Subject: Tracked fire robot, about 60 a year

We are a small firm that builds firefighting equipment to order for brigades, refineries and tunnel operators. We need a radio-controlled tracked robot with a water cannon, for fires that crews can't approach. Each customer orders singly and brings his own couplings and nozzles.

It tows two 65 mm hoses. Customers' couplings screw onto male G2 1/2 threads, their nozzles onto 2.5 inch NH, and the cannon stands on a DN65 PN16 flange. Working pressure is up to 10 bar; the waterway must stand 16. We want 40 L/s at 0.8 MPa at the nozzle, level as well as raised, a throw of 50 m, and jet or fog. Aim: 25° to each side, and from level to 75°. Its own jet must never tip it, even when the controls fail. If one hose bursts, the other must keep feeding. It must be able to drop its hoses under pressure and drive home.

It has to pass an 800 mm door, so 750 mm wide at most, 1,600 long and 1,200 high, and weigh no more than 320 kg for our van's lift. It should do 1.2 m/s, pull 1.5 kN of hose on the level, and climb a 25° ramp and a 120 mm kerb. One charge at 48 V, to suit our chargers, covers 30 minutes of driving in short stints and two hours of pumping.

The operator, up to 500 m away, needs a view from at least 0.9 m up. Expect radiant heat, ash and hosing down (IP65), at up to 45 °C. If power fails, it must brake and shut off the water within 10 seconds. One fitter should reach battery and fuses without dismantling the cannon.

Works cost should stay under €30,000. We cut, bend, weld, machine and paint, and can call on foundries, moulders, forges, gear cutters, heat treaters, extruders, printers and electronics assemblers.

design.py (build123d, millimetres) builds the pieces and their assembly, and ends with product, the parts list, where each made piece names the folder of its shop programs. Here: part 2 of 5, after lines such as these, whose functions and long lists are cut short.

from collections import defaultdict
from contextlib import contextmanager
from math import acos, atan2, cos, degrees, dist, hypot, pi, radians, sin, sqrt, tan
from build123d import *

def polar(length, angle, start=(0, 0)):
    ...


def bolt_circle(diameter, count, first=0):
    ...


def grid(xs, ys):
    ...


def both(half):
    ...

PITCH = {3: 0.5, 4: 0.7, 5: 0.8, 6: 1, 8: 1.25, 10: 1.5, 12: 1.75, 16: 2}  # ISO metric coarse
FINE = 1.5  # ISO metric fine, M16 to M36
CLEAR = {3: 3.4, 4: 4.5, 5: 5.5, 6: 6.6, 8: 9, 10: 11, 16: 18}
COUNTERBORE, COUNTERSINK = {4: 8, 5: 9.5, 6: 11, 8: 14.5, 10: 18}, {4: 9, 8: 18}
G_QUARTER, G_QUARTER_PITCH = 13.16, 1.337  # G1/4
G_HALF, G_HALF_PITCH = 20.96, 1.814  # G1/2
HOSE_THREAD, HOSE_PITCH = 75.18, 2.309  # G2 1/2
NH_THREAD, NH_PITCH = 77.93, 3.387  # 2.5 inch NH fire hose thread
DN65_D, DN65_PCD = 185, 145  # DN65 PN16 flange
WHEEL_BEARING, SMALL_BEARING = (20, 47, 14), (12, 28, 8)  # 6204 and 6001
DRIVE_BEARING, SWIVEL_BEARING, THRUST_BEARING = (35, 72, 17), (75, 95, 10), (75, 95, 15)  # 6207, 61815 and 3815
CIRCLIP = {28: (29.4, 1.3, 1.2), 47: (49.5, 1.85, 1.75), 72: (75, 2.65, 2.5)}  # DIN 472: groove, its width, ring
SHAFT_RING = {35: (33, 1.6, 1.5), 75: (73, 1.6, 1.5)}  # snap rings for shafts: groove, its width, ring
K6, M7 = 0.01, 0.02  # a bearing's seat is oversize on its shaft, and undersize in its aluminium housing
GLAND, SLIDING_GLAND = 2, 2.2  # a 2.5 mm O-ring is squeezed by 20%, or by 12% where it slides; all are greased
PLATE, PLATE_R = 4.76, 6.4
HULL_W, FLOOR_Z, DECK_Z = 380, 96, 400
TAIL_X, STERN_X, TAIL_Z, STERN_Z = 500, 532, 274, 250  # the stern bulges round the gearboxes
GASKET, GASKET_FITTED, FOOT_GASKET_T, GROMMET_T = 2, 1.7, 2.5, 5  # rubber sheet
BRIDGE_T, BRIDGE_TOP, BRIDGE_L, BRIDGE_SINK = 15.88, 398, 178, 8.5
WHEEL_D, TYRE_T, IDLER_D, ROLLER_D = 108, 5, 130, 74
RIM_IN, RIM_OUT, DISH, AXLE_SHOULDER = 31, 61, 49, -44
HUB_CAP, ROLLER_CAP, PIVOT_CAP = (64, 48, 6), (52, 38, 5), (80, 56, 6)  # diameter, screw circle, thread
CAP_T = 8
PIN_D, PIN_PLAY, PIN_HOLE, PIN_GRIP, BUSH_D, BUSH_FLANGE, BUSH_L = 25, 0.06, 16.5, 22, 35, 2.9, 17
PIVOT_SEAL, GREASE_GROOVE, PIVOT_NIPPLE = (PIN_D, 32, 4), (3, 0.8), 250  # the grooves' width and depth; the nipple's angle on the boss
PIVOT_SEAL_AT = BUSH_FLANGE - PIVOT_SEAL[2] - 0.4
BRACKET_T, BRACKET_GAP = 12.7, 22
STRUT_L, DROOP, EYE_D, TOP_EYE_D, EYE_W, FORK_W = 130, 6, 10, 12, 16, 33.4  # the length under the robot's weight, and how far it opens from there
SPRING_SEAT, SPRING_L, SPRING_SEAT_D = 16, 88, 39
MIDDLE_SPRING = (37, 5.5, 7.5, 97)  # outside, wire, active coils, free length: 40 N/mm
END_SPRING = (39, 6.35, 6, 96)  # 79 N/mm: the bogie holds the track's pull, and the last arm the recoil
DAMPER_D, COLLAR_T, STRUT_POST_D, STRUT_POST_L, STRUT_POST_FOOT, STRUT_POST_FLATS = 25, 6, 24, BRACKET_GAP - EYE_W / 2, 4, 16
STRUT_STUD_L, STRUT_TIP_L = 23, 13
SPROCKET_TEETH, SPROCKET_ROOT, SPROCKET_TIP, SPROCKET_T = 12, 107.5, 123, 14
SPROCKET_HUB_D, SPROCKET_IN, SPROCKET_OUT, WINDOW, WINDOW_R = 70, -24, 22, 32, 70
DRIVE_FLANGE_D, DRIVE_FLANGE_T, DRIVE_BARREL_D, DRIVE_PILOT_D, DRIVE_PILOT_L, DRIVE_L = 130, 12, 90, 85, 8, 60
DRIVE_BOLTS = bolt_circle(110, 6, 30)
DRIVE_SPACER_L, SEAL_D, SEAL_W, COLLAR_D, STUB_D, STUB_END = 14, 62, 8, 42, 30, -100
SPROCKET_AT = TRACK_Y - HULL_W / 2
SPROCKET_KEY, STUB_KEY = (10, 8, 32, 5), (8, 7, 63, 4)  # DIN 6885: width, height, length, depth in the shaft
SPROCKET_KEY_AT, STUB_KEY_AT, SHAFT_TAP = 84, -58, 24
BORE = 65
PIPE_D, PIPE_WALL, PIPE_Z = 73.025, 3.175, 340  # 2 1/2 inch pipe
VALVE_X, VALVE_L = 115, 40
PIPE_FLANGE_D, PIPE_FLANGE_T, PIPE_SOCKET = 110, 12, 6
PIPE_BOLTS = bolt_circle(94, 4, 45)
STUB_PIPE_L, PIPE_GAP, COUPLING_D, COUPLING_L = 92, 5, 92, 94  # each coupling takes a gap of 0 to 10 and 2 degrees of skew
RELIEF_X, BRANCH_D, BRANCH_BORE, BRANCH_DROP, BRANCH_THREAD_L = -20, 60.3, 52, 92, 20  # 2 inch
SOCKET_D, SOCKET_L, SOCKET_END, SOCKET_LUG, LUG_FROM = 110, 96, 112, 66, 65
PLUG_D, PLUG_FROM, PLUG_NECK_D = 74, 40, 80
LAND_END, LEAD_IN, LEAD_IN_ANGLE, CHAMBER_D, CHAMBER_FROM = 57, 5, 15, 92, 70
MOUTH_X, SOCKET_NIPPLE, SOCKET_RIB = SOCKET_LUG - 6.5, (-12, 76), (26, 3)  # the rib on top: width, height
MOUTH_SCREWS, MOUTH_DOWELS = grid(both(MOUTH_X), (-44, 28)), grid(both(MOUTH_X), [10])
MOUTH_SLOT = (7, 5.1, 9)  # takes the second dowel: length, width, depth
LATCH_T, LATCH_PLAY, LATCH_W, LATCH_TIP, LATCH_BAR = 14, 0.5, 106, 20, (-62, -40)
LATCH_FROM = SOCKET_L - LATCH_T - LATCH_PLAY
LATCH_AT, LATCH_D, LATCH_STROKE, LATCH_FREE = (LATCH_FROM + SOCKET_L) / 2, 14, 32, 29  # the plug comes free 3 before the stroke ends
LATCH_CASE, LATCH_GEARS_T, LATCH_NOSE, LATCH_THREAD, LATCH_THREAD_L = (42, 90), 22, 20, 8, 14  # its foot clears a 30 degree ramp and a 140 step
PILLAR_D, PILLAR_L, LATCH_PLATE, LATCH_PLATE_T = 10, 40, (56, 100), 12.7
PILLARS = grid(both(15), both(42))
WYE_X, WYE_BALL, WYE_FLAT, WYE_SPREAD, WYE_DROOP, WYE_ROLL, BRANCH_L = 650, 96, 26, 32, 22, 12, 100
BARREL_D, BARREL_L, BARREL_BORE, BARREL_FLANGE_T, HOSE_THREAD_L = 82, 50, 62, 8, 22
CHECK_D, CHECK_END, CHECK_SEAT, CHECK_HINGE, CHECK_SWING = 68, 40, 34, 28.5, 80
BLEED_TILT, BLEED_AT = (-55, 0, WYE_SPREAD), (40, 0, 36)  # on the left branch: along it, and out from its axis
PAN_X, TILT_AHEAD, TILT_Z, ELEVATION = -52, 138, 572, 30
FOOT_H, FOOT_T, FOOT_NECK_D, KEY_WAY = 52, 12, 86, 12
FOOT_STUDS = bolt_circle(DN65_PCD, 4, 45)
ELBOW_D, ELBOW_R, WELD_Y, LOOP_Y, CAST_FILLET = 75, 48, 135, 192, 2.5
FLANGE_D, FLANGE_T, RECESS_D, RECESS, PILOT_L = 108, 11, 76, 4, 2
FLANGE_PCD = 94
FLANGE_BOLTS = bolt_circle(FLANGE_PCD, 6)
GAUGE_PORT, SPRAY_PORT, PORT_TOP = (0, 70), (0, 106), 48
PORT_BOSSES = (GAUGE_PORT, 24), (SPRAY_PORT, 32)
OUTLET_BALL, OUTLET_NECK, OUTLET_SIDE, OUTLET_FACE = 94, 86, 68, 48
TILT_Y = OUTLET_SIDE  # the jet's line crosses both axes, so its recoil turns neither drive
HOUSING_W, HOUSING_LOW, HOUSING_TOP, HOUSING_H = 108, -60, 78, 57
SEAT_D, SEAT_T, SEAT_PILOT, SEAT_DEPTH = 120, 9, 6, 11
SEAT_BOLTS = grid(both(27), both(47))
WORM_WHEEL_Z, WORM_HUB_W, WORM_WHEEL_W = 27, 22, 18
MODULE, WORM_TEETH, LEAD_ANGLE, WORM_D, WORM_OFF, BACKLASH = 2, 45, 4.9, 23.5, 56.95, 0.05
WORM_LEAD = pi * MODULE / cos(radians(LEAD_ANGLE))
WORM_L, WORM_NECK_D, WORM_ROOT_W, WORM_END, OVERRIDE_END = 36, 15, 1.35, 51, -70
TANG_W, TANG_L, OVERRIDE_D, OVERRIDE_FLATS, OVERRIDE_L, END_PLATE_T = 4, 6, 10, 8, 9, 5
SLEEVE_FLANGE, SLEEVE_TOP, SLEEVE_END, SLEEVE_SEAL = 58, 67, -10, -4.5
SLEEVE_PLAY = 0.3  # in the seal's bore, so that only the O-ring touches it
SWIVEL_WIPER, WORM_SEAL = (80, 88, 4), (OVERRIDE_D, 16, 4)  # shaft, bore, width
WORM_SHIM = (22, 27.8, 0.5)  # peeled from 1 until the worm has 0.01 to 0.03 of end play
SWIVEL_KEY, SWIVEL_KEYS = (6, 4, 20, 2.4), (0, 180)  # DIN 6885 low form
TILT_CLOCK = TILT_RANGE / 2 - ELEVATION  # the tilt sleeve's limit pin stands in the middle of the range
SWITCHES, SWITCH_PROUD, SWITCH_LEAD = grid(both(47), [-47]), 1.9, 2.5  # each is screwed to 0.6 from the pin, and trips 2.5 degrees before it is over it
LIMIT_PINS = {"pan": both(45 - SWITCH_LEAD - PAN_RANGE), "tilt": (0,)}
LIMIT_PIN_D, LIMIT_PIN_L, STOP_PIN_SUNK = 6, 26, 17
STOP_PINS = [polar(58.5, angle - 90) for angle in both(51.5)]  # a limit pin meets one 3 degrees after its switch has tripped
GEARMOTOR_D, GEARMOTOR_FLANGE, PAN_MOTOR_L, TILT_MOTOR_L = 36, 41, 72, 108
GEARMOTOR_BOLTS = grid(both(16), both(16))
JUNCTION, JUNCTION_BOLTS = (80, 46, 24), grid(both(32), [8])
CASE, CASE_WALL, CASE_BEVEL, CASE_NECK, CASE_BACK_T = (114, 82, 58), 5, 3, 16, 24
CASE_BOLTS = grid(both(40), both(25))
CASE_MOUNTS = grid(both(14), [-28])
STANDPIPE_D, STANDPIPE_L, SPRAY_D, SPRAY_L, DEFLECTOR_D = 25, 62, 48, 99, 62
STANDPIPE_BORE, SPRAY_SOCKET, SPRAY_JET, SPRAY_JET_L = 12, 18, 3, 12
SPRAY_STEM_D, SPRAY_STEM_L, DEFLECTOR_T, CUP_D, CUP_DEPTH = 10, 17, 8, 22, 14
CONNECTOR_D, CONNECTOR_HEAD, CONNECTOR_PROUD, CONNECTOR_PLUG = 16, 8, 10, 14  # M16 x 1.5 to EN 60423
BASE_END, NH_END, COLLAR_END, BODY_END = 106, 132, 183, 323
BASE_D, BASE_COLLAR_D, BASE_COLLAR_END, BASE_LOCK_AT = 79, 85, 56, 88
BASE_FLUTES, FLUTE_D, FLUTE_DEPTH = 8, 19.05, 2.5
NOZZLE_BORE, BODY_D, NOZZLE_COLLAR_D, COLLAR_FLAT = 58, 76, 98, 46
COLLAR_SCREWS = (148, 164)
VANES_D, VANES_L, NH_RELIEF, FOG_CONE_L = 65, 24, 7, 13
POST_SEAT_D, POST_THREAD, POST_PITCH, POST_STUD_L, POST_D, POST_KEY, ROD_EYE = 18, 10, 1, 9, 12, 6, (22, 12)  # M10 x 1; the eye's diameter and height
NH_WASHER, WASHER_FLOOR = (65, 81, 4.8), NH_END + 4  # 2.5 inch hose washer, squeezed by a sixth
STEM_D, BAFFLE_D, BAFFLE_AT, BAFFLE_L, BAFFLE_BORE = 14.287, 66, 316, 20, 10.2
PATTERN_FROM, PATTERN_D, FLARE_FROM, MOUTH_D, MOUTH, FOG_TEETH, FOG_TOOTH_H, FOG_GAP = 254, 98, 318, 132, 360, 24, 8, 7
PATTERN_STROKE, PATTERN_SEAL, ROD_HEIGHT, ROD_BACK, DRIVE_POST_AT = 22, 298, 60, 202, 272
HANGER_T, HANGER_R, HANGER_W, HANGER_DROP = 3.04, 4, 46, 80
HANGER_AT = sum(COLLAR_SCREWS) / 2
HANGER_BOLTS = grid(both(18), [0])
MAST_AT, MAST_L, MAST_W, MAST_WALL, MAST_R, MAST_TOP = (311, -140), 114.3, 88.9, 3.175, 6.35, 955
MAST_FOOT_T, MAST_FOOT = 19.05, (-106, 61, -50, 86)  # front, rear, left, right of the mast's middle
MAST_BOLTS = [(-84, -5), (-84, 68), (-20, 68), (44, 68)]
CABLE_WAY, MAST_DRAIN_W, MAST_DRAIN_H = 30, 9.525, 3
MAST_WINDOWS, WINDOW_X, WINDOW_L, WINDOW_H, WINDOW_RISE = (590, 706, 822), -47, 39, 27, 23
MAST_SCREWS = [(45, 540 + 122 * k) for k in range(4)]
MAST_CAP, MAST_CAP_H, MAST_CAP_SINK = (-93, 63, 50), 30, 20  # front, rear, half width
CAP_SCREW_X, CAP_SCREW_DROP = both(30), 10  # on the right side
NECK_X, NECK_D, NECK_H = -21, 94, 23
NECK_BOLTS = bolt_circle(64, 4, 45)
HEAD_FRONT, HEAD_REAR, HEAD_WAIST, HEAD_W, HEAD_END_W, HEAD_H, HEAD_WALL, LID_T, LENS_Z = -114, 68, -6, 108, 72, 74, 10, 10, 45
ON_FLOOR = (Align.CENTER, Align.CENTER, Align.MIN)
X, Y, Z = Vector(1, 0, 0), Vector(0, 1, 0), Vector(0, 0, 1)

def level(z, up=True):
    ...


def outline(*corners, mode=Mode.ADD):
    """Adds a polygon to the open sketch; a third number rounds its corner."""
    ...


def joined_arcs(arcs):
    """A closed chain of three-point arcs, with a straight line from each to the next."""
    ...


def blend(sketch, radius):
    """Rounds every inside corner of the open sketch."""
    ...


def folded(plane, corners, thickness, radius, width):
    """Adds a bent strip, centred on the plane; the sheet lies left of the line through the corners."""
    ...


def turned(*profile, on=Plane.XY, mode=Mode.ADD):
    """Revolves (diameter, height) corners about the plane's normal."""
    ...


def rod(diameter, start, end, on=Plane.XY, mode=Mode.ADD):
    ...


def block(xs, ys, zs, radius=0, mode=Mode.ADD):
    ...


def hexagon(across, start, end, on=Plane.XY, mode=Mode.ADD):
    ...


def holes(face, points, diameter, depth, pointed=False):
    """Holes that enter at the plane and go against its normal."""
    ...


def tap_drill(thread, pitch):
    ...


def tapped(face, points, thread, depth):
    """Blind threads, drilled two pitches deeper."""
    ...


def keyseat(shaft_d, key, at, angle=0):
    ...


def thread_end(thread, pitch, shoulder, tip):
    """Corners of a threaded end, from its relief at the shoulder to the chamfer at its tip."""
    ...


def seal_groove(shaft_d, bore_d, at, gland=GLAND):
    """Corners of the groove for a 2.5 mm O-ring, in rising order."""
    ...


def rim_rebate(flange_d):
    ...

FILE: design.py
def make_tyre():
    with BuildPart() as tyre:
        turned((WHEEL_D - 2 * TYRE_T, RIM_IN), (WHEEL_D, RIM_IN, 2), (WHEEL_D, RIM_OUT, 2), (WHEEL_D - 2 * TYRE_T, RIM_OUT))
    return tyre.part


def axle(bearing, thread, head_d, nut_l, key):
    seat, shoulder, top = bearing[0] + K6, AXLE_SHOULDER, DISH + 4
    with BuildPart() as pin:
        turned((0, top), (head_d - 1, top), (head_d, top - 0.5), (head_d, DISH), (seat, DISH), (seat, shoulder + 1.5), (seat - 0.8, shoulder),
               *thread_end(thread, PITCH[thread], shoulder, -DISH - nut_l), (0, -DISH - nut_l))
        hex_socket(top, key)
    return pin.part


def hex_socket(top, across):
    holes(level(top), [(0, 0)], across, across + 1, pointed=True)
    hexagon(across, top - across + 1, top, mode=Mode.SUBTRACT)


def make_wheel_axle():
    return axle(WHEEL_BEARING, 16, 28, 22, 10)


def make_roller_axle():
    return axle(SMALL_BEARING, 10, 18, 14, 6)


def cap(sizes, room_d, room):
    diameter, pcd, thread = sizes
    with BuildPart() as lid:
        turned((0, room), (room_d, room), (room_d, 0), (diameter, 0), (diameter, CAP_T - 1), (diameter - 2, CAP_T), (0, CAP_T))
        holes(level(CAP_T), bolt_circle(pcd, 4), CLEAR[thread], CAP_T)
    return lid.part


def make_hub_cap():
    return cap(HUB_CAP, 28.4, 4.5)


def make_roller_cap():
    return cap(ROLLER_CAP, 18.4, 4.5)


def make_pivot_cap():
    return cap(PIVOT_CAP, 40.4, 6.4)


def make_pivot_bush():
    """Two grooves, clear of the load, lead the grease to the seal in its flange."""
    seat, seal_d, (groove_w, groove_depth) = BUSH_D + 0.04, PIVOT_SEAL[1], GREASE_GROOVE
    with BuildPart() as bush:
        turned((PIN_D, -BUSH_L), (seat - 0.6, -BUSH_L), (seat, 1 - BUSH_L), (seat, 0), (40, 0), (40, BUSH_FLANGE), (seal_d + 0.6, BUSH_FLANGE), (seal_d, BUSH_FLANGE - 0.3),
               (seal_d, PIVOT_SEAL_AT), (PIN_D + 1, PIVOT_SEAL_AT), (PIN_D, PIVOT_SEAL_AT - 0.5))
        block(both(PIN_D / 2 + groove_depth), both(groove_w / 2), (-BUSH_L, BUSH_FLANGE), mode=Mode.SUBTRACT)
    return bush.part


def make_pivot_pin(stock=0):
    """Its journal is hardened and ground."""
    journal, edge, tip, top = PIN_D - PIN_PLAY + 2 * stock, 0.5 + stock, -BRACKET_GAP - BRACKET_T - PIN_GRIP, BRACKET_GAP + 3
    with BuildPart() as pin:
        turned((0, top), (36, top), (37, top - 0.5), (37, BRACKET_GAP), (journal, BRACKET_GAP), (journal, edge - BRACKET_GAP), (journal - 2 * edge, -BRACKET_GAP),
               *thread_end(16, PITCH[16], -BRACKET_GAP, tip), (0, tip))
        hex_socket(top, 10)
    return pin.part


def make_strut_post():
    """Its journal carries a strut's top eye: 140 MPa under the 3 kN of a strut that bottoms."""
    shoulder, tip, journal = STRUT_POST_L, -STRUT_STUD_L, TOP_EYE_D - 0.05
    end, top = shoulder + EYE_W, shoulder + EYE_W + STRUT_TIP_L
    with BuildPart() as post:
        turned((0, top), *thread_end(8, PITCH[8], end, top)[::-1], (journal - 1, end), (journal, end - 0.5), (journal, shoulder), (15, shoulder), (15, shoulder - 2),
               (19, shoulder - 4), (19, STRUT_POST_FOOT), (STRUT_POST_D, STRUT_POST_FOOT), (STRUT_POST_D, 0), *thread_end(16, FINE, 0, tip), (0, tip))
        for side in both(1):
            block(both(STRUT_POST_D / 2), sorted((side * STRUT_POST_FLATS / 2, side * STRUT_POST_D)), (STRUT_POST_FOOT, shoulder), mode=Mode.SUBTRACT)
    return post.part


def make_preload_collar():
    with BuildPart() as collar:
        turned((DAMPER_D, 0), (SPRING_SEAT_D - 8, 0), (SPRING_SEAT_D, 4), (SPRING_SEAT_D, COLLAR_T), (DAMPER_D, COLLAR_T))
    return collar.part


def coil_spring(outside, wire, *_):
    return ring(outside - 2 * wire, outside, SPRING_L)


def make_strut_spring():
    return coil_spring(*MIDDLE_SPRING)


def make_end_spring():
    return coil_spring(*END_SPRING)


# ======== Track drives
def sprocket_casting(stock=0):
    with BuildPart() as casting:
        with BuildSketch() as plan:
            Circle(SPROCKET_ROOT)
            with PolarLocations(0, SPROCKET_TEETH):
                outline((SPROCKET_ROOT - 4, -12), (SPROCKET_TIP, -5, 3), (SPROCKET_TIP, 5, 3), (SPROCKET_ROOT - 4, 12))
        with BuildSketch() as windows:
            with PolarLocations(WINDOW_R, 6, 12):
                RectangleRounded(WINDOW, WINDOW, 5)
        for way in (Z, -Z):
            half = extrude(plan.sketch, SPROCKET_T / 2, taper=2, mode=Mode.PRIVATE) - extrude(windows.sketch, SPROCKET_T / 2, taper=-3, mode=Mode.PRIVATE)
            add(half if way.Z > 0 else half.mirror(Plane.XY))
        web, low, high = SPROCKET_T / 2 - 1, SPROCKET_IN - stock, SPROCKET_OUT + stock
        turned((0, low), (SPROCKET_HUB_D - 2, low), (SPROCKET_HUB_D, -web - 6), (SPROCKET_HUB_D + 14, -web), (SPROCKET_HUB_D + 14, web),
               (SPROCKET_HUB_D, web + 6), (SPROCKET_HUB_D - 2, high), (0, high))
    return casting.part


def make_sprocket():
    bore, (width, height, _, depth) = DRIVE_BEARING[0], SPROCKET_KEY
    with BuildPart() as sprocket:
        add(sprocket_casting())
        turned((0, SPROCKET_IN), (bore + 2, SPROCKET_IN), (bore, SPROCKET_IN + 1), (bore, SPROCKET_OUT), (0, SPROCKET_OUT), mode=Mode.SUBTRACT)
        block((0, bore / 2 + height - depth + 0.3), both(width / 2), (SPROCKET_IN, SPROCKET_OUT), mode=Mode.SUBTRACT)
    return sprocket.part


DRIVE_LIP = 2 * DRIVE_BEARING[2] + DRIVE_SPACER_L
SHAFT_END = SPROCKET_AT + SPROCKET_OUT - 1


def make_drive_shaft():
    seat, (groove, groove_w, _) = DRIVE_BEARING[0] + K6, SHAFT_RING[DRIVE_BEARING[0]]
    stub, hub = STUB_D - 0.02, SPROCKET_AT + SPROCKET_IN
    with BuildPart() as shaft:
        turned((0, STUB_END), (stub - 2, STUB_END), (stub, STUB_END + 1), (stub, -7), (seat - 1, -7), (seat, -6), (seat, -groove_w), (groove, -groove_w), (groove, 0),
               (seat, 0), (seat, DRIVE_LIP), (COLLAR_D - 1, DRIVE_LIP), (COLLAR_D, DRIVE_LIP + 1.5), (COLLAR_D, hub), (seat, hub), (seat, SHAFT_END - 1),
               (seat - 2, SHAFT_END), (0, SHAFT_END))
        keyseat(DRIVE_BEARING[0], SPROCKET_KEY, SPROCKET_KEY_AT)
        keyseat(STUB_D, STUB_KEY, STUB_KEY_AT)
        tapped(level(SHAFT_END), [(0, 0)], 10, SHAFT_TAP)
    return shaft.part


def make_drive_housing():
    seat, pilot = DRIVE_BEARING[1] - M7, DRIVE_PILOT_D - 0.05
    groove, groove_w, _ = CIRCLIP[DRIVE_BEARING[1]]
    with BuildPart() as housing:
        turned((seat + 1, -DRIVE_PILOT_L), (pilot - 1, -DRIVE_PILOT_L), (pilot, 0.5 - DRIVE_PILOT_L), (pilot, 0), *rim_rebate(DRIVE_FLANGE_D), (DRIVE_FLANGE_D, DRIVE_FLANGE_T),
               (DRIVE_BARREL_D, DRIVE_FLANGE_T), (DRIVE_BARREL_D, DRIVE_L - 3), (DRIVE_BARREL_D - 6, DRIVE_L), (SEAL_D + 1, DRIVE_L), (SEAL_D, DRIVE_L - 1), (SEAL_D, DRIVE_LIP),
               (seat, DRIVE_LIP), (seat, 0), (groove, 0), (groove, -groove_w), (seat, -groove_w), (seat, 0.5 - DRIVE_PILOT_L))
        holes(level(DRIVE_FLANGE_T), DRIVE_BOLTS, CLEAR[8], DRIVE_FLANGE_T)
    return housing.part


def ring(bore, outside, width):
    with BuildPart() as part:
        turned((bore, 0), (outside, 0), (outside, width), (bore, width))
    return part.part


def make_bearing_spacer():
    return ring(DRIVE_BEARING[1] - 10, DRIVE_BEARING[1] - 0.3, DRIVE_SPACER_L)


def make_end_washer():
    with BuildPart() as washer:
        turned((CLEAR[10], 0), (48, 0), (48, 4), (44, 6), (CLEAR[10], 6))
    return washer.part


# ======== Pipework and inlet
FRONT_PIPE_L = VALVE_X - VALVE_L / 2 - PIPE_FLANGE_T + PIPE_SOCKET - PAN_X
REAR_PIPE_L = TAIL_X - PLATE - VALVE_X - VALVE_L / 2 - 2 * (PIPE_FLANGE_T - PIPE_SOCKET + STUB_PIPE_L + PIPE_GAP)
RISER_PIPE_L = BRIDGE_TOP - PIPE_Z - 4


def pipe(length, mitred):
    with BuildPart() as tube:
        start = -PIPE_D if mitred else 0
        rod(PIPE_D, start, length)
        rod(PIPE_D - 2 * PIPE_WALL, start, length, mode=Mode.SUBTRACT)
        if mitred:
            split(bisect_by=Plane((0, 0, 0), Y, Z - X))
    return tube.part


def make_riser_pipe():
    return pipe(RISER_PIPE_L, True)


def make_front_pipe():
    with BuildPart() as tube:
        add(pipe(FRONT_PIPE_L, True))
        rod(BRANCH_BORE, 0, PIPE_D, Plane((0, 0, RELIEF_X - PAN_X), Z, -X), Mode.SUBTRACT)
    return tube.part


def make_stub_pipe():
    return pipe(STUB_PIPE_L, False)


def make_rear_pipe():
    """Floats between two couplings, which take up 10 in length and 5 across either way between bridge and tail plate"""
    return pipe(REAR_PIPE_L, False)


def make_pipe_flange():
    floor = PIPE_FLANGE_T - PIPE_SOCKET
    with BuildPart() as flange:
        turned((BORE, 0), (PIPE_FLANGE_D, 0), (PIPE_FLANGE_D, PIPE_FLANGE_T), (PIPE_D + 0.3, PIPE_FLANGE_T), (PIPE_D + 0.3, floor), (BORE, floor))
        holes(level(PIPE_FLANGE_T), PIPE_BOLTS, CLEAR[8], PIPE_FLANGE_T)
    return flange.part


SOCKET_UNDERSIDE = Plane((0, -SOCKET_D / 2, LATCH_AT), Z, -Y)
SOCKET_FLANK = Plane((-SOCKET_LUG, *SOCKET_NIPPLE), Z, -X)


def socket_lug(start, end):
    with BuildSketch(level(start)) as plan:
        Circle(SOCKET_D / 2)
        outline((SOCKET_LUG, -SOCKET_D / 2, 6), (SOCKET_LUG, 38, 6), (-SOCKET_LUG, 38, 6), (-SOCKET_LUG, -SOCKET_D / 2, 6))
        blend(plan, 12)
    extrude(plan.sketch, end - start)


def make_release_socket():
    """Its z runs rearward from the tail plate, its x to the right and its y up. The seal passes the fork's slot in a chamber 18 wider than itself."""
    lead_in_d = PLUG_D + 2 * LEAD_IN * tan(radians(LEAD_IN_ANGLE))
    with BuildPart() as socket:
        with BuildSketch() as ribbed:
            Circle(SOCKET_D / 2)
            half, top = SOCKET_RIB[0] / 2, SOCKET_D / 2 + SOCKET_RIB[1]
            outline((half + 15, top - 15), (half, top), (-half, top), (-half - 15, top - 15))
            blend(ribbed, 12)
        extrude(amount=LUG_FROM - 0.5)
        rod(SOCKET_D, 0, LUG_FROM)
        socket_lug(LUG_FROM, SOCKET_L)
        turned((0, 0), (BORE, 0), (BORE, PLUG_FROM), (PLUG_D, PLUG_FROM), (PLUG_D, LAND_END), (lead_in_d, LAND_END + LEAD_IN), (CHAMBER_D, CHAMBER_FROM),
               (CHAMBER_D, SOCKET_L), (0, SOCKET_L), mode=Mode.SUBTRACT)
        block(both((LATCH_W + LATCH_PLAY) / 2), (-SOCKET_D, LATCH_TIP + 7), (LATCH_FROM, SOCKET_L), 5, Mode.SUBTRACT)
        tapped(level(0, up=False), PIPE_BOLTS, 8, 17)
        tapped(level(SOCKET_L), MOUTH_SCREWS, 6, 16)
        holes(level(SOCKET_L), MOUTH_DOWELS, 5, SOCKET_L - LUG_FROM)
        tapped(SOCKET_UNDERSIDE, PILLARS[:2], 6, 16)
        holes(SOCKET_FLANK, [(0, 0)], tap_drill(6, PITCH[6]), 26)
        holes(SOCKET_FLANK, [(0, 0)], 6, 8)
    return socket.part


def make_socket_mouth():
    """Closes the fork's slot, takes the fork's thrust and guides the plug's rear land."""
    with BuildPart() as mouth:
        socket_lug(SOCKET_L, SOCKET_END)
        turned((0, SOCKET_L), (CHAMBER_D, SOCKET_L), (CHAMBER_D, SOCKET_END - 2), (CHAMBER_D + 4, SOCKET_END), (0, SOCKET_END), mode=Mode.SUBTRACT)
        holes(level(SOCKET_END), MOUTH_SCREWS, CLEAR[6], SOCKET_END - SOCKET_L)
        holes(level(SOCKET_END), MOUTH_DOWELS[:1], 5, SOCKET_END - SOCKET_L)
        with BuildSketch(level(SOCKET_L)) as slot:
            with Locations(MOUTH_DOWELS[1]):
                SlotOverall(*MOUTH_SLOT[:2])
        extrude(slot.sketch, MOUTH_SLOT[2], mode=Mode.SUBTRACT)
        tapped(SOCKET_UNDERSIDE, PILLARS[2:], 6, 16)
    return mouth.part


def make_latch_fork(stock=0):
    """Its hardened prongs stand behind the plug's collar. Their tips follow the collar's rim, so that they leave it along two edges 15 long"""
    (low, high), inner, outer, rim = LATCH_BAR, (PLUG_WAIST + LATCH_PLAY) / 2, LATCH_W / 2, PLUG_COLLAR[1] / 2
    right = [(outer, low, 3), (outer, LATCH_TIP, 3), (inner, LATCH_TIP), (inner, high, 8)]
    with BuildPart() as fork:
        with BuildSketch():
            outline(*right, *[(-x, *rest) for x, *rest in right[::-1]])
            with Locations((0, LATCH_FREE)):
                Circle(rim, mode=Mode.SUBTRACT)
        extrude(amount=LATCH_T / 2 + stock, both=True)
        holes(Plane.XZ.offset(-low), [(0, 0)], LATCH_THREAD, high - low)
    return fork.part


def make_latch_plate():
    with BuildPart() as plate:
        block(both(LATCH_PLATE[0] / 2), both(LATCH_PLATE[1] / 2), (0, LATCH_PLATE_T), 6)
        holes(level(LATCH_PLATE_T), PILLARS, CLEAR[6], LATCH_PLATE_T)
        holes(level(LATCH_PLATE_T), [(0, 0)], LATCH_NOSE, LATCH_PLATE_T)
    return plate.part


PLUG_END = WYE_X - WYE_FLAT - TAIL_X
PLUG_PLAY, PLUG_SEAL, PLUG_WAIST, PLUG_LAND = 0.25, 54, 77, (SOCKET_L + 0.5, 108)
PLUG_COLLAR = (75, 90, 8)  # bore, outside, width
PLUG_COLLAR_FROM = LATCH_FROM - PLUG_COLLAR[2]
GUIDE_RINGS, GUIDE_RING_W = {"Guide ring": (PLUG_D, 44), "Mouth ring": (CHAMBER_D, 100)}, 6  # bore and place


def make_release_plug():
    nose, land, tip, (land_from, land_end) = PLUG_D - PLUG_PLAY, CHAMBER_D - PLUG_PLAY, PLUG_FROM + 0.1, PLUG_LAND
    front, rear = [[(d - PLUG_PLAY, at), (d - 3, at), (d - 3, at + GUIDE_RING_W), (d - PLUG_PLAY, at + GUIDE_RING_W)] for d, at in GUIDE_RINGS.values()]
    seat, (groove, groove_w, _) = PLUG_COLLAR[0] + 0.04, SHAFT_RING[PLUG_COLLAR[0]]
    ring_from = PLUG_COLLAR_FROM - groove_w
    with BuildPart() as plug:
        turned((BARREL_BORE, tip), (nose - 2, tip), (nose, tip + 2), *front, *seal_groove(nose, PLUG_D, PLUG_SEAL, SLIDING_GLAND),
               (nose, ring_from - 7), (seat, ring_from - 5), (seat, ring_from), (groove, ring_from), (groove, PLUG_COLLAR_FROM), (seat, PLUG_COLLAR_FROM),
               (seat, LATCH_FROM), (PLUG_WAIST, LATCH_FROM), (PLUG_WAIST, land_from),
               (land - 2, land_from), (land, land_from + 1), *rear, (land, land_end), (PLUG_NECK_D, SOCKET_END + 2), (PLUG_NECK_D, PLUG_END), (BARREL_BORE, PLUG_END))
    return plug.part


def make_plug_collar(stock=0):
    """The hardened and ground ring on which the plug swivels against the fork"""
    bore, outside, width, edge = PLUG_COLLAR[0] - 2 * stock, PLUG_COLLAR[1], PLUG_COLLAR[2] + stock, 0.5 + 2 * stock
    with BuildPart() as collar:
        turned((bore, 0), (outside - 6, 0), (outside, 3), (outside, width), (bore + 2 * edge, width), (bore, width - edge))
    return collar.part


def cast_flange(face, stock=0):
    """A flange behind the plane, blended into its pipe."""
    turned((0, stock * 3.5), (FLANGE_D, stock), (FLANGE_D, -FLANGE_T), (ELBOW_D + 9, -FLANGE_T - 1.5), (ELBOW_D - 5, -FLANGE_T - 10), (0, -FLANGE_T - 10), on=face)


def flange_seat(face, bolts=FLANGE_BOLTS):
    """The recess for a pilot and its O-ring, and the screws' threads."""
    holes(face, [(0, 0)], RECESS_D, RECESS)
    holes(face, bolts, 5, FLANGE_T + 2)


BRANCHES = [Plane((*polar(BRANCH_L, angle), 0), Z, (*polar(1, angle), 0)) for angle in both(WYE_SPREAD)]
WYE_NECK = Plane(-X.rotate(Axis.Y, -WYE_DROOP) * WYE_FLAT, Y, -X.rotate(Axis.Y, -WYE_DROOP))
BARREL_BOLTS = bolt_circle(FLANGE_PCD, 4, 45)
BLEED_FACE = Plane(Rot(*BLEED_TILT).inverse() * Pos(BLEED_AT))


def wye_body(stock=0):
    with BuildPart() as body:
        Sphere(WYE_BALL / 2)
        for face in BRANCHES:
            rod(ELBOW_D, 10 - BRANCH_L, -5, face)
            cast_flange(face, stock)
    return body.part


def wye_passage(prints=0):
    with BuildPart() as passage:
        Sphere(WYE_BALL / 2 - 8)
        for face in BRANCHES:
            rod(BARREL_BORE, 10 - BRANCH_L, prints, face)
    return passage.part


def make_inlet_wye():
    with BuildPart() as wye:
        add(wye_body())
        add(wye_passage(), mode=Mode.SUBTRACT)
        rod(WYE_BALL, 0, WYE_BALL / 2, WYE_NECK, Mode.SUBTRACT)
        for face in BRANCHES:
            flange_seat(face, BARREL_BOLTS)
        rod(COUNTERBORE[8], 0, 4, BLEED_FACE, Mode.SUBTRACT)
        holes(BLEED_FACE, [(0, 0)], 8, 9)
    return wye.part


def make_inlet_barrel():
    pilot, tip, face = RECESS_D - 0.1, BARREL_L + HOSE_THREAD_L, BARREL_FLANGE_T
    with BuildPart() as barrel:
        turned((CHECK_D, -PILOT_L), (pilot - 1, -PILOT_L), (pilot, 0.5 - PILOT_L), (pilot, 0), (FLANGE_D, 0), (FLANGE_D, face - 1), (FLANGE_D - 2, face), (BARREL_D, face),
               (BARREL_D, BARREL_L), *thread_end(HOSE_THREAD, HOSE_PITCH, BARREL_L, tip), (BARREL_BORE, tip), (BARREL_BORE, CHECK_END), (CHECK_D, CHECK_END))
        holes(level(face), BARREL_BOLTS, CLEAR[5], face)
    return barrel.part


# ======== Monitor
def swivel_seat(face):
    """The pilot that enters a swivel's housing, and the bore in which the sleeve seals."""
    bore, pilot = SWIVEL_BEARING[0], SWIVEL_BEARING[1] - 0.1
    turned((0, 0), (pilot, 0), (pilot, SEAT_PILOT - 0.5), (pilot - 1, SEAT_PILOT), (0, SEAT_PILOT), on=face)
    turned((0, -SEAT_DEPTH), (bore, -SEAT_DEPTH), (bore, 2), (bore + 2, 3), (bore + 12, 3), (bore + 12, SEAT_PILOT), (0, SEAT_PILOT), on=face, mode=Mode.SUBTRACT)


def make_monitor_foot():
    with BuildPart() as foot:
        turned((BORE, 0), *rim_rebate(DN65_D), (DN65_D, FOOT_T - 1), (DN65_D - 2, FOOT_T), (FOOT_NECK_D, FOOT_T), (FOOT_NECK_D, FOOT_H - SEAT_T), (SEAT_D, FOOT_H - SEAT_T),
               (SEAT_D, FOOT_H), (BORE, FOOT_H))
        swivel_seat(level(FOOT_H))
        holes(level(FOOT_T), FOOT_STUDS, CLEAR[16], FOOT_T)
        holes(level(FOOT_H), SEAT_BOLTS, CLEAR[6], SEAT_T)
        holes(level(FOOT_T), SEAT_BOLTS, KEY_WAY, FOOT_T)  # lets the screws and their key through
    return foot.part


RISER_H = TILT_Z - DECK_Z - FOOT_H - SLEEVE_TOP
RISER_FACE = Plane((0, 0, 0), Y, -Z)
RETURN_FACE = Plane((-TILT_AHEAD, TILT_Y + SLEEVE_TOP, 0), (-X).rotate(Axis.Y, ELEVATION + TILT_CLOCK), -Y)


def waterway(corners, diameter, prints=0):
    """A round body along the corners, bent at each; prints lengthens both ends."""
    first, *middle, last = [Vector(c) for c in corners]
    start, end = (middle[0] - first).normalized(), (last - middle[-1]).normalized()
    with BuildPart() as body:
        with BuildLine():
            FilletPolyline(first - start * prints, *middle, last + end * prints, radius=ELBOW_R)
        with BuildSketch(Plane(first - start * prints, z_dir=start)):
            Circle(diameter / 2)
        sweep()
    return body.part


RISER_PATH = [(0, 0, 0), (0, 0, RISER_H), (0, WELD_Y, RISER_H)]
RETURN_PATH = [(0, WELD_Y, 0), (0, LOOP_Y, 0), (-TILT_AHEAD, LOOP_Y, 0), tuple(RETURN_FACE.origin)]


def riser_body(stock=0):
    with BuildPart() as body:
        add(waterway(RISER_PATH, ELBOW_D, stock))
        cast_flange(RISER_FACE, stock)
        for port, boss in PORT_BOSSES:
            turned((0, 20), (boss + 6, 20), (boss, PORT_TOP + stock), (0, PORT_TOP + stock), on=Plane((*port, RISER_H), X, Z))
            fillet(body.edges(Select.NEW), CAST_FILLET)
    return body.part


def make_riser_elbow():
    with BuildPart() as elbow:
        add(riser_body())
        add(waterway(RISER_PATH, BORE, 1), mode=Mode.SUBTRACT)
        flange_seat(RISER_FACE)
        holes(level(RISER_H + PORT_TOP), [GAUGE_PORT], G_QUARTER, 24)
        holes(level(RISER_H + PORT_TOP), [SPRAY_PORT], G_HALF, 24)
    return elbow.part


def return_body(stock=0):
    with BuildPart() as body:
        add(waterway(RETURN_PATH, ELBOW_D, stock))
        cast_flange(RETURN_FACE, stock)
    return body.part


def make_return_bend():
    with BuildPart() as bend:
        add(return_body())
        add(waterway(RETURN_PATH, BORE, 1), mode=Mode.SUBTRACT)
        flange_seat(RETURN_FACE)
    return bend.part


OUTLET_SEAT, OUTLET_MOUTH = Plane((-OUTLET_SIDE, 0, 0), Z, -X), level(OUTLET_FACE)


def outlet_body(stock=0):
    with BuildPart() as body:
        Sphere(OUTLET_BALL / 2, rotation=(90, 0, 0))
        rod(OUTLET_NECK - 4, 10, OUTLET_FACE - 5)
        cast_flange(OUTLET_MOUTH, stock)
        turned((0, stock * 3.5), (SEAT_D + 4, stock), (SEAT_D + 4, -SEAT_T - 1), (OUTLET_NECK + 6, -SEAT_T - 3), (OUTLET_NECK, -SEAT_T - 7),
               (OUTLET_NECK, 10 - OUTLET_SIDE), (0, 10 - OUTLET_SIDE), on=OUTLET_SEAT)
    return body.part

def outlet_passage(prints=0):
    with BuildPart() as passage:
        Sphere(OUTLET_BALL / 2 - 7, rotation=(90, 0, 0))
        rod(BORE, 10, OUTLET_FACE + prints)
        rod(BORE + 1, 10 - OUTLET_SIDE, prints, OUTLET_SEAT)
    return passage.part


def make_outlet_elbow():
    with BuildPart() as elbow:
        add(outlet_body())
        add(outlet_passage(), mode=Mode.SUBTRACT)
        swivel_seat(OUTLET_SEAT)
        flange_seat(OUTLET_MOUTH, BARREL_BOLTS)
        holes(OUTLET_SEAT, SEAT_BOLTS, CLEAR[6], SEAT_T)
        holes(OUTLET_SEAT.offset(-SEAT_T), SEAT_BOLTS, COUNTERBORE[6], 4)
    return elbow.part


WORM_ENDS = [Plane((side * HOUSING_W / 2, WORM_OFF, WORM_WHEEL_Z), -Z * side, X * side) for side in both(1)]
JUNCTION_FACE = Plane((0, HOUSING_LOW, HOUSING_H / 2), X, -Y)
NIPPLE_FACE = Plane((0, HOUSING_TOP, WORM_WHEEL_Z), X, Y)
SWIVEL_LIP, SWIVEL_LIP_D = WORM_WHEEL_Z + WORM_HUB_W / 2 + THRUST_BEARING[2], SWIVEL_WIPER[1]


def make_swivel_housing():
    seat = SWIVEL_BEARING[1] - M7
    with BuildPart() as housing:
        with BuildSketch():
            half = HOUSING_W / 2
            outline((-half, HOUSING_LOW, 8), (half, HOUSING_LOW, 8), (half, HOUSING_TOP), (-half, HOUSING_TOP))
        extrude(amount=HOUSING_H)
        turned((0, 0), (seat + 1, 0), (seat, 0.5), (seat, SWIVEL_LIP), (SWIVEL_LIP_D, SWIVEL_LIP), (SWIVEL_LIP_D, HOUSING_H - 0.3), (SWIVEL_LIP_D + 0.6, HOUSING_H),
               (0, HOUSING_H), mode=Mode.SUBTRACT)
        holes(WORM_ENDS[0], [(0, 0)], SMALL_BEARING[1] - M7, HOUSING_W)
        for end in WORM_ENDS:
            tapped(end, GEARMOTOR_BOLTS, 4, 9)
        tapped(WORM_ENDS[0], CASE_MOUNTS, 4, 8)
        tapped(level(0, up=False), SEAT_BOLTS, 6, 11)
        tapped(JUNCTION_FACE, JUNCTION_BOLTS, 4, 9)
        holes(level(HOUSING_H), SWITCHES, tap_drill(8, 1), HOUSING_H)
        holes(level(HOUSING_H), SWITCHES, 8, 24)
        holes(level(HOUSING_H), STOP_PINS, LIMIT_PIN_D, STOP_PIN_SUNK + 1, pointed=True)
        holes(NIPPLE_FACE, [(0, 0)], 6, 10)
    return housing.part


def limit_pin_face(angle):
    way = -Y.rotate(Axis.Z, angle)
    return Plane(way * FLANGE_D / 2 + Z * (SLEEVE_FLANGE + SLEEVE_TOP) / 2, Z, way)


def make_swivel_sleeve():
    size, land = SWIVEL_BEARING[0], SWIVEL_WIPER[0]
    seat, end, pilot, (groove, groove_w, _) = size + K6, size - SLEEVE_PLAY, RECESS_D - 0.1, SHAFT_RING[size]
    with BuildPart() as sleeve:
        turned((BORE, SLEEVE_END), (end - 1, SLEEVE_END), (end, SLEEVE_END + 1.5), *seal_groove(end, size, SLEEVE_SEAL), (end, SEAT_PILOT - groove_w),
               (groove, SEAT_PILOT - groove_w), (groove, SEAT_PILOT), (seat, SEAT_PILOT), (seat, SWIVEL_LIP), (land - 1, SWIVEL_LIP), (land, SWIVEL_LIP + 1.5), (land, SLEEVE_FLANGE),
               (FLANGE_D, SLEEVE_FLANGE), (FLANGE_D, SLEEVE_TOP), (pilot, SLEEVE_TOP), (pilot, SLEEVE_TOP + PILOT_L - 0.5), (pilot - 1, SLEEVE_TOP + PILOT_L),
               (BORE, SLEEVE_TOP + PILOT_L))
        holes(level(SLEEVE_TOP), FLANGE_BOLTS, CLEAR[5], SLEEVE_TOP - SLEEVE_FLANGE)
        holes(level(SLEEVE_FLANGE, up=False), FLANGE_BOLTS, COUNTERBORE[5], 5)
        for angle in sum(LIMIT_PINS.values(), ()):
            holes(limit_pin_face(angle), [(0, 0)], LIMIT_PIN_D, 11, pointed=True)
        for angle in SWIVEL_KEYS:
            keyseat(size, SWIVEL_KEY, WORM_WHEEL_Z, angle)
    return sleeve.part


WORM_WHEEL_D = MODULE * WORM_TEETH / cos(radians(LEAD_ANGLE))


def wheel_flank(z, side):
    """Root, middle and tip of the flank that the worm's thread rolls out at a height of the wheel."""
    pitch_r, flank, rise = WORM_WHEEL_D / 2, tan(radians(20)), WORM_LEAD / (2 * pi)
    pitch_line = WORM_OFF - pitch_r
    root, tip = sqrt((WORM_D / 2 + 1.25 * MODULE) ** 2 - z ** 2), pitch_line - 1.1 * MODULE
    for reach in (root, (root + tip) / 2, tip):
        r = hypot(reach, z)
        along = side * (WORM_LEAD / 4 + BACKLASH / 2 - (r - WORM_D / 2) * flank) + rise * atan2(z, reach)
        contact = (reach - pitch_line) / (side * flank * reach / r + rise * z / r ** 2)
        yield tuple(Vector(WORM_OFF - reach, contact).rotate(Axis.Z, degrees((along - contact) / pitch_r)))


def make_worm_wheel():
    """Its gaps are throated round the worm, which bears along lines right across the face: about 370 MPa at 80 N m."""
    bore, hub, face, (width, height, _, depth) = SWIVEL_BEARING[0] + 0.07, WORM_HUB_W / 2, WORM_WHEEL_W / 2, SWIVEL_KEY
    with BuildPart() as gap:
        for z in [k * (face + 0.1) / 3 for k in range(-3, 4)]:
            with BuildSketch(level(z)):
                add(Face(Wire(joined_arcs([list(wheel_flank(z, side))[::-side] for side in both(1)]))))
        loft()
    with BuildPart() as gear:
        rod(WORM_WHEEL_D + 2 * MODULE, -face, face)
        with PolarLocations(0, WORM_TEETH, 180 / WORM_TEETH):
            add(gap.part, mode=Mode.SUBTRACT)
        rod(SWIVEL_BEARING[0] + 6, -hub, hub)
        turned((0, -hub), (bore, -hub), (bore, hub - 0.5), (bore + 1, hub), (0, hub), mode=Mode.SUBTRACT)
        block(both(SWIVEL_BEARING[0] / 2 + height - depth + 0.1), both(width / 2), both(hub), mode=Mode.SUBTRACT)
    return gear.part


def make_worm(stock=0):
    """One right-hand start; it locks itself. The gearmotor's tang enters the slot, a spanner fits the flats."""
    # It is hardened and its journals are ground; its flanks are polished in place of grinding
    tip, root, journal, stem = WORM_D + 2 * MODULE, WORM_D / 2 - 1.25 * MODULE, SMALL_BEARING[0] + K6 + 2 * stock, OVERRIDE_D + 2 * stock
    shoulder, half, rise, edge = WORM_END - SMALL_BEARING[2], WORM_L / 2, 2.25 * MODULE + 0.3, 0.3 + stock
    with BuildPart() as gap:
        with BuildSketch(Plane((0, 0, 0), -Y, -X)):
            wide = WORM_ROOT_W / 2 + rise * tan(radians(20))
            outline((root, -WORM_ROOT_W / 2), (root + rise, -wide), (root + rise, wide), (root, WORM_ROOT_W / 2))
        sweep(path=Edge.make_helix(WORM_LEAD, WORM_LEAD, root).rotate(Axis.Z, -90), is_frenet=True)
    with BuildPart() as worm:
        turned((0, OVERRIDE_END), (stem - 2 * edge, OVERRIDE_END), (stem, OVERRIDE_END + edge), (stem, -WORM_END), (journal - 2 * edge, -WORM_END), (journal, edge - WORM_END),
               (journal, -shoulder), (WORM_NECK_D, -shoulder), (WORM_NECK_D, -half), (tip, -half), (tip, half), (WORM_NECK_D, half), (WORM_NECK_D, shoulder), (journal, shoulder),
               (journal, WORM_END - edge), (journal - 2 * edge, WORM_END), (0, WORM_END))
        for turn in range(-4, 4):
            add(gap.part.moved(Pos(0, 0, turn * WORM_LEAD)), mode=Mode.SUBTRACT)
        block(both(7), both(TANG_W / 2), (WORM_END - TANG_L, WORM_END), mode=Mode.SUBTRACT)
        for ys in ((-6, -OVERRIDE_FLATS / 2), (OVERRIDE_FLATS / 2, 6)):
            block(both(6), ys, (OVERRIDE_END, OVERRIDE_END + OVERRIDE_L), mode=Mode.SUBTRACT)
    return worm.part


WORM_CAP_END = WORM_END + WORM_SHIM[2] - HOUSING_W / 2


def make_worm_cap():
    pilot, (_, seal_d, seal_w) = SMALL_BEARING[1] - 0.1, WORM_SEAL
    with BuildPart() as lid:
        block(both(GEARMOTOR_FLANGE / 2), both(GEARMOTOR_FLANGE / 2), (0, END_PLATE_T), 4)
        rod(pilot, WORM_CAP_END, 0)
        rod(pilot - 6, WORM_CAP_END, -1, mode=Mode.SUBTRACT)
        holes(level(END_PLATE_T), [(0, 0)], OVERRIDE_D + 0.5, END_PLATE_T + 1)
        turned((0, -seal_w), (seal_d, -seal_w), (seal_d, -0.3), (seal_d + 0.6, 0), (0, 0), on=level(END_PLATE_T), mode=Mode.SUBTRACT)
        holes(level(END_PLATE_T), GEARMOTOR_BOLTS, CLEAR[4], END_PLATE_T)
    return lid.part


def case_plan(inset=0):
    x, y, cut = CASE[1] / 2 - inset, CASE[0] / 2 - inset, 19 - 0.6 * inset
    outline(*[(sx * a, sy * b, 3 + inset * 1.5) for sx, sy, way in ((1, 1, 1), (-1, 1, -1), (-1, -1, 1), (1, -1, -1)) for a, b in ((x, y - cut), (x - cut, y))[::way]])


CASE_INLET = Plane((CASE[1] / 2, 2, 12), Z, X)  # behind the sweep of the outlet elbow


def make_motor_case():
    with BuildPart() as case:
        with BuildSketch():
            case_plan()
        extrude(amount=CASE[2])
        chamfer(case.edges().group_by(Axis.Z)[-1], CASE_BEVEL)
        with BuildSketch():
            case_plan(CASE_WALL)
        extrude(amount=CASE[2] - CASE_WALL, mode=Mode.SUBTRACT)
        holes(level(CASE[2]), [p[::-1] for p in CASE_BOLTS], CLEAR[5], CASE_WALL)
        holes(CASE_INLET, [(0, 0)], CONNECTOR_D, CASE_WALL)
    return case.part


CASE_LEAD, CASE_LEAD_D = (31, 0), 7  # the pan motor's lead leaves above the housing


def make_motor_case_back():
    with BuildPart() as back:
        with BuildSketch(level(CASE_NECK)):
            case_plan()
        extrude(amount=CASE_BACK_T - CASE_NECK)
        block(both(25), (-36, 25), (0, CASE_NECK), 6)  # holds the case clear of the tilt drive's sweep
        window = both(GEARMOTOR_FLANGE / 2 + 0.5)
        block(window, window, (0, CASE_BACK_T), 4.2, Mode.SUBTRACT)
        holes(level(CASE_BACK_T), [p[::-1] for p in CASE_BOLTS], 5, CASE_BACK_T)
        holes(level(CASE_BACK_T), CASE_MOUNTS, CLEAR[4], CASE_BACK_T)
        holes(level(CASE_BACK_T), [CASE_LEAD], CASE_LEAD_D, CASE_BACK_T)
    return back.part


def make_standpipe():
    with BuildPart() as tube:
        turned((STANDPIPE_BORE, -14), *thread_end(G_HALF, G_HALF_PITCH, 0, -14)[::-1], (STANDPIPE_D, 0), (STANDPIPE_D, STANDPIPE_L),
               *thread_end(G_HALF, G_HALF_PITCH, STANDPIPE_L, STANDPIPE_L + 14), (STANDPIPE_BORE, STANDPIPE_L + 14))
    return tube.part


def make_spray_head():
    """Four jets round its stem strike the deflector."""
    shoulder = SPRAY_L + SPRAY_STEM_L
    with BuildPart() as head:
        turned((0, 0), (SPRAY_D - 8, 0), (SPRAY_D - 4, 2), (SPRAY_D - 4, 14), (SPRAY_D + 2, 16), (SPRAY_D + 2, 20), (SPRAY_D - 3, 20), (SPRAY_D - 3, 24),
               (SPRAY_D + 2, 24), (SPRAY_D + 2, 28), (SPRAY_D, 30), (SPRAY_D, 58), (SPRAY_D - 3, 60),
               (SPRAY_D - 3, SPRAY_L - 3), (SPRAY_D - 9, SPRAY_L), (SPRAY_STEM_D, SPRAY_L), (SPRAY_STEM_D, shoulder),
               *thread_end(6, PITCH[6], shoulder, shoulder + DEFLECTOR_T), (0, shoulder + DEFLECTOR_T))
        holes(level(0, up=False), [(0, 0)], tap_drill(G_HALF, G_HALF_PITCH), SPRAY_L - SPRAY_JET_L, pointed=True)
        holes(level(0, up=False), [(0, 0)], G_HALF, SPRAY_SOCKET)
        holes(level(SPRAY_L), bolt_circle(15, 4), SPRAY_JET, SPRAY_JET_L + 1)
    return head.part


def make_deflector():
    """Its cup turns the water 45 degrees down: the cone falls on deck and tracks, 410 from the standpipe."""
    with BuildPart() as cup:
        turned((6, DEFLECTOR_T), (DEFLECTOR_D - 6, DEFLECTOR_T), (DEFLECTOR_D, DEFLECTOR_T - 3), (DEFLECTOR_D, -CUP_DEPTH), (CUP_D + 2 * CUP_DEPTH, -CUP_DEPTH), (CUP_D, 0), (6, 0))
    return cup.part


# ======== Nozzle
def make_nozzle_base():
    """Turns in its ring until the camera hangs level; two set screws then lock it."""
    pilot, back = RECESS_D - 0.1, OUTLET_FACE - PILOT_L
    with BuildPart() as base:
        turned((BORE, back), (pilot - 1, back), (pilot, back + 0.5), (pilot, OUTLET_FACE), (BASE_COLLAR_D, OUTLET_FACE), (BASE_COLLAR_D, BASE_COLLAR_END), (BASE_D, BASE_COLLAR_END),
               (BASE_D, BASE_END), *thread_end(NH_THREAD, NH_PITCH, BASE_END, NH_END), (NOZZLE_BORE, NH_END), (NOZZLE_BORE, BASE_END - 20))
    return base.part


BASE_LOCKS = [Plane(way * FLANGE_D / 2 + Z * BASE_LOCK_AT, Z, way) for way in (-X, -Y)]


def make_base_ring():
    bore, recess, floor = BASE_D + 0.2, BASE_COLLAR_D + 0.2, BASE_COLLAR_END + 0.05
    with BuildPart() as keeper:
        turned((recess, OUTLET_FACE), (FLANGE_D, OUTLET_FACE), (FLANGE_D, BASE_END - 1), (FLANGE_D - 2, BASE_END), (bore, BASE_END), (bore, floor + 0.3), (bore + 0.6, floor), (recess, floor))
        holes(level(BASE_END), BARREL_BOLTS, COUNTERBORE[5], BASE_END - OUTLET_FACE - 30)
        holes(level(BASE_END), BARREL_BOLTS, CLEAR[5], BASE_END - OUTLET_FACE)
        holes(level(BASE_END), bolt_circle(FLANGE_D + FLUTE_D - 2 * FLUTE_DEPTH, BASE_FLUTES, 180 / BASE_FLUTES), FLUTE_D, BASE_END - OUTLET_FACE)
        for lock in BASE_LOCKS:
            holes(lock, [(0, 0)], 8, 16)
    return keeper.part


COLLAR_FLATS = [Plane(way * COLLAR_FLAT, Z, way) for way in (X, Y, -X)]


def make_nozzle_body():
    back, body, shoulder, recess, run_out = BASE_END + 1, BODY_D - 0.1, NH_END + VANES_L, NH_WASHER[1] + 0.5, WASHER_FLOOR - NH_RELIEF
    with BuildPart() as barrel:
        turned((NH_THREAD, back), (NOZZLE_COLLAR_D - 4, back), (NOZZLE_COLLAR_D, back + 2), (NOZZLE_COLLAR_D, COLLAR_END - 6), (body, COLLAR_END + 5),
               *seal_groove(body, BODY_D, PATTERN_SEAL), (body, BODY_END - 2), (body - 1.5, BODY_END), (NOZZLE_BORE + 10, BODY_END), (NOZZLE_BORE, BODY_END - 4),
               (NOZZLE_BORE, shoulder), (VANES_D, shoulder), (VANES_D, WASHER_FLOOR), (recess, WASHER_FLOOR), (recess, run_out), (NH_THREAD, run_out))
        for flat in COLLAR_FLATS:
            split(bisect_by=flat, keep=Keep.BOTTOM)
            tapped(flat, grid(COLLAR_SCREWS, [0]), 5, 8.5)
    return barrel.part


def make_stream_straightener():
    with BuildPart() as vanes:
        rod(VANES_D - 0.2, 0, VANES_L)
        with BuildSketch() as windows:
            Circle(NOZZLE_BORE / 2)
            Circle(10, mode=Mode.SUBTRACT)
            with PolarLocations(NOZZLE_BORE / 2, 4):
                Rectangle(NOZZLE_BORE, 3, mode=Mode.SUBTRACT)
            fillet(windows.vertices(), 4.5)
        extrude(amount=VANES_L, mode=Mode.SUBTRACT)
        holes(level(VANES_L), [(0, 0)], 10, VANES_L)
    return vanes.part


def make_baffle_stem():
    start = NH_END + VANES_L
    with BuildPart() as stem:
        turned((0, start - 20), *thread_end(10, PITCH[10], start, start - 20)[::-1], (STEM_D, start), (STEM_D, BAFFLE_AT),
               *thread_end(10, PITCH[10], BAFFLE_AT, BAFFLE_AT + BAFFLE_L + 14), (0, BAFFLE_AT + BAFFLE_L + 14))
    return stem.part


def make_baffle():
    """With the body's lip it leaves a ring of about 1,100 mm2: 40 L/s at 0.8 MPa."""
    with BuildPart() as baffle:
        turned((BAFFLE_BORE, 0), (16, 0), (BAFFLE_D, 13), (BAFFLE_D, BAFFLE_L - 2), (BAFFLE_D - 4, BAFFLE_L), (BAFFLE_BORE, BAFFLE_L))
    return baffle.part


POST_SEAT = Plane((0, PATTERN_D / 2 - 1, DRIVE_POST_AT), X, Y)


def make_pattern_sleeve():
    """Forward it gathers the sheet of water into a jet; drawn back, its teeth break it into fog."""
    teeth_d, root = MOUTH_D - 14, MOUTH - FOG_TOOTH_H
    with BuildPart() as sleeve:
        turned((BODY_D + 2, PATTERN_FROM), (PATTERN_D - 8, PATTERN_FROM), (PATTERN_D, PATTERN_FROM + 6), (PATTERN_D, FLARE_FROM), (MOUTH_D, root - 8), (MOUTH_D, MOUTH),
               (teeth_d, MOUTH), (teeth_d, root - 1), (BODY_D, root - FOG_CONE_L), (BODY_D, PATTERN_FROM + 3))
        with Locations((0, 0, root)), PolarLocations(teeth_d / 2 + 3, FOG_TEETH):
            Box(14, FOG_GAP, FOG_TOOTH_H, align=ON_FLOOR, mode=Mode.SUBTRACT)
        rod(POST_SEAT_D, 0, 2, POST_SEAT, Mode.SUBTRACT)
        holes(POST_SEAT, [(0, 0)], POST_THREAD, 12)
    return sleeve.part


def make_drive_post():
    """Round all over, so the rod's eye drops over it wherever it tightens; 500 N bend its relief with 100 MPa at most."""
    eye = ROD_HEIGHT - POST_SEAT.origin.Y
    collar, top = (eye + reach for reach in both(ROD_EYE[1] / 2 + 1))
    with BuildPart() as post:
        turned((0, top), (POST_D - 1, top), (POST_D, top - 0.5), (POST_D, collar), (POST_SEAT_D - 2, collar), (POST_SEAT_D - 2, 0),
               *thread_end(POST_THREAD, POST_PITCH, 0, -POST_STUD_L), (0, -POST_STUD_L))
        hex_socket(top, POST_KEY)
    return post.part


def make_camera_hanger():
    side = COLLAR_FLAT + HANGER_T
    with BuildPart() as hanger:
        folded(level(HANGER_AT), [(-side, 12), (-side, -HANGER_DROP), (side, -HANGER_DROP), (side, 12)], HANGER_T, HANGER_R, HANGER_W)
        holes(Plane.YZ.offset(side), grid([0], COLLAR_SCREWS), CLEAR[5], 2 * side)
        holes(Plane((0, -HANGER_DROP, HANGER_AT), X, -Y), HANGER_BOLTS, CLEAR[5], HANGER_T)
    return hanger.part


# ======== Mast
MAST_SEAT = DECK_Z + GASKET_FITTED
MAST_FROM = MAST_SEAT + MAST_FOOT_T
HEAD_Z = MAST_TOP + MAST_CAP_H - MAST_CAP_SINK + NECK_H + GASKET_FITTED
LIGHT_PANEL = both(50), (MAST_SCREWS[0][1] - 12, MAST_SCREWS[-1][1] + 12)


def make_mast_foot():
    with BuildPart() as foot:
        block(MAST_FOOT[:2], MAST_FOOT[2:], (0, MAST_FOOT_T), 6)
        holes(level(MAST_FOOT_T), MAST_BOLTS, CLEAR[10], MAST_FOOT_T)
        holes(level(MAST_FOOT_T), MAST_BOLTS, 18, 10)
        holes(level(MAST_FOOT_T), [(0, 0)], CABLE_WAY, MAST_FOOT_T)
        block((0, MAST_FOOT[1]), both(MAST_DRAIN_W / 2), (0, MAST_DRAIN_H), mode=Mode.SUBTRACT)  # drains the connector's well at its floor
    return foot.part


def mast_windows(face, depth):
    with BuildSketch(face) as windows:
        with Locations(*grid([WINDOW_X], MAST_WINDOWS)):
            outline((0, 0, 2.2), (WINDOW_L, WINDOW_RISE, 2.2), (WINDOW_L, WINDOW_RISE + WINDOW_H, 2.2), (0, WINDOW_H, 2.2))
    extrude(windows.sketch, -depth, mode=Mode.SUBTRACT)


def make_mast_tube():
    left = Plane.XZ.offset(MAST_W / 2)
    with BuildPart() as tube:
        block(both(MAST_L / 2), both(MAST_W / 2), (MAST_FROM, MAST_TOP), MAST_R)
        block(both(MAST_L / 2 - MAST_WALL), both(MAST_W / 2 - MAST_WALL), (MAST_FROM, MAST_TOP), MAST_R - MAST_WALL, Mode.SUBTRACT)
        mast_windows(left, MAST_WALL)
        holes(left, MAST_SCREWS, CLEAR[4], MAST_WALL)
        holes(Plane((0, MAST_W / 2, MAST_TOP - CAP_SCREW_DROP), X, Y), grid(CAP_SCREW_X, [0]), CLEAR[5], MAST_WALL)
    return tube.part


def make_window_gasket():
    """Bonded to both the tube and the light panel"""
    with BuildPart() as gasket:
        block(*LIGHT_PANEL, (-GASKET, 0), 3)
        mast_windows(Plane.XY, GASKET)
        holes(Plane.XY, MAST_SCREWS, CLEAR[4], GASKET)
    return gasket.part


def make_mast_gusset():
    with BuildPart() as gusset:
        with BuildSketch():
            outline((0, 0), (-28, 0), (-28, -3), (-2, -75), (0, -75))
        extrude(amount=HANGER_T / 2, both=True)
    return gusset.part


def make_mast_cap():
    """Its z starts at the top of the tube."""
    front, rear, half = MAST_CAP
    top = MAST_CAP_H - MAST_CAP_SINK
    with BuildPart() as lid:
        block((front, rear), both(half), (-MAST_CAP_SINK, top), 4)
        neck = Plane((NECK_X, 0, top + NECK_H), X, Z)
        rod(NECK_D, -NECK_H, 0, neck)
        block(both(MAST_L / 2 + 0.2), (-MAST_W / 2 - 0.4, MAST_W / 2), (-MAST_CAP_SINK, 0), MAST_R - 1, Mode.SUBTRACT)
        holes(neck, [(0, 0)], CABLE_WAY, top + NECK_H)
        holes(neck, NECK_BOLTS, CLEAR[6], top + NECK_H)
        holes(Plane((0, half, -CAP_SCREW_DROP), X, Y), grid(CAP_SCREW_X, [0]), CLEAR[5], 8)
    return lid.part


def head_plan(inset=0):
    end, radius = HEAD_END_W / 2 - 0.8 * inset, 6 + 0.5 * inset
    right = [(HEAD_REAR - inset, end, radius), (HEAD_WAIST, HEAD_W / 2 - inset, radius), (HEAD_FRONT + inset, end, radius)]
    outline(*right, *[(x, -y, r) for x, y, r in right[::-1]])


LENSES = [Plane((HEAD_FRONT, 0, LENS_Z), Y, -X), Plane((HEAD_REAR, 0, LENS_Z), Y, X)]
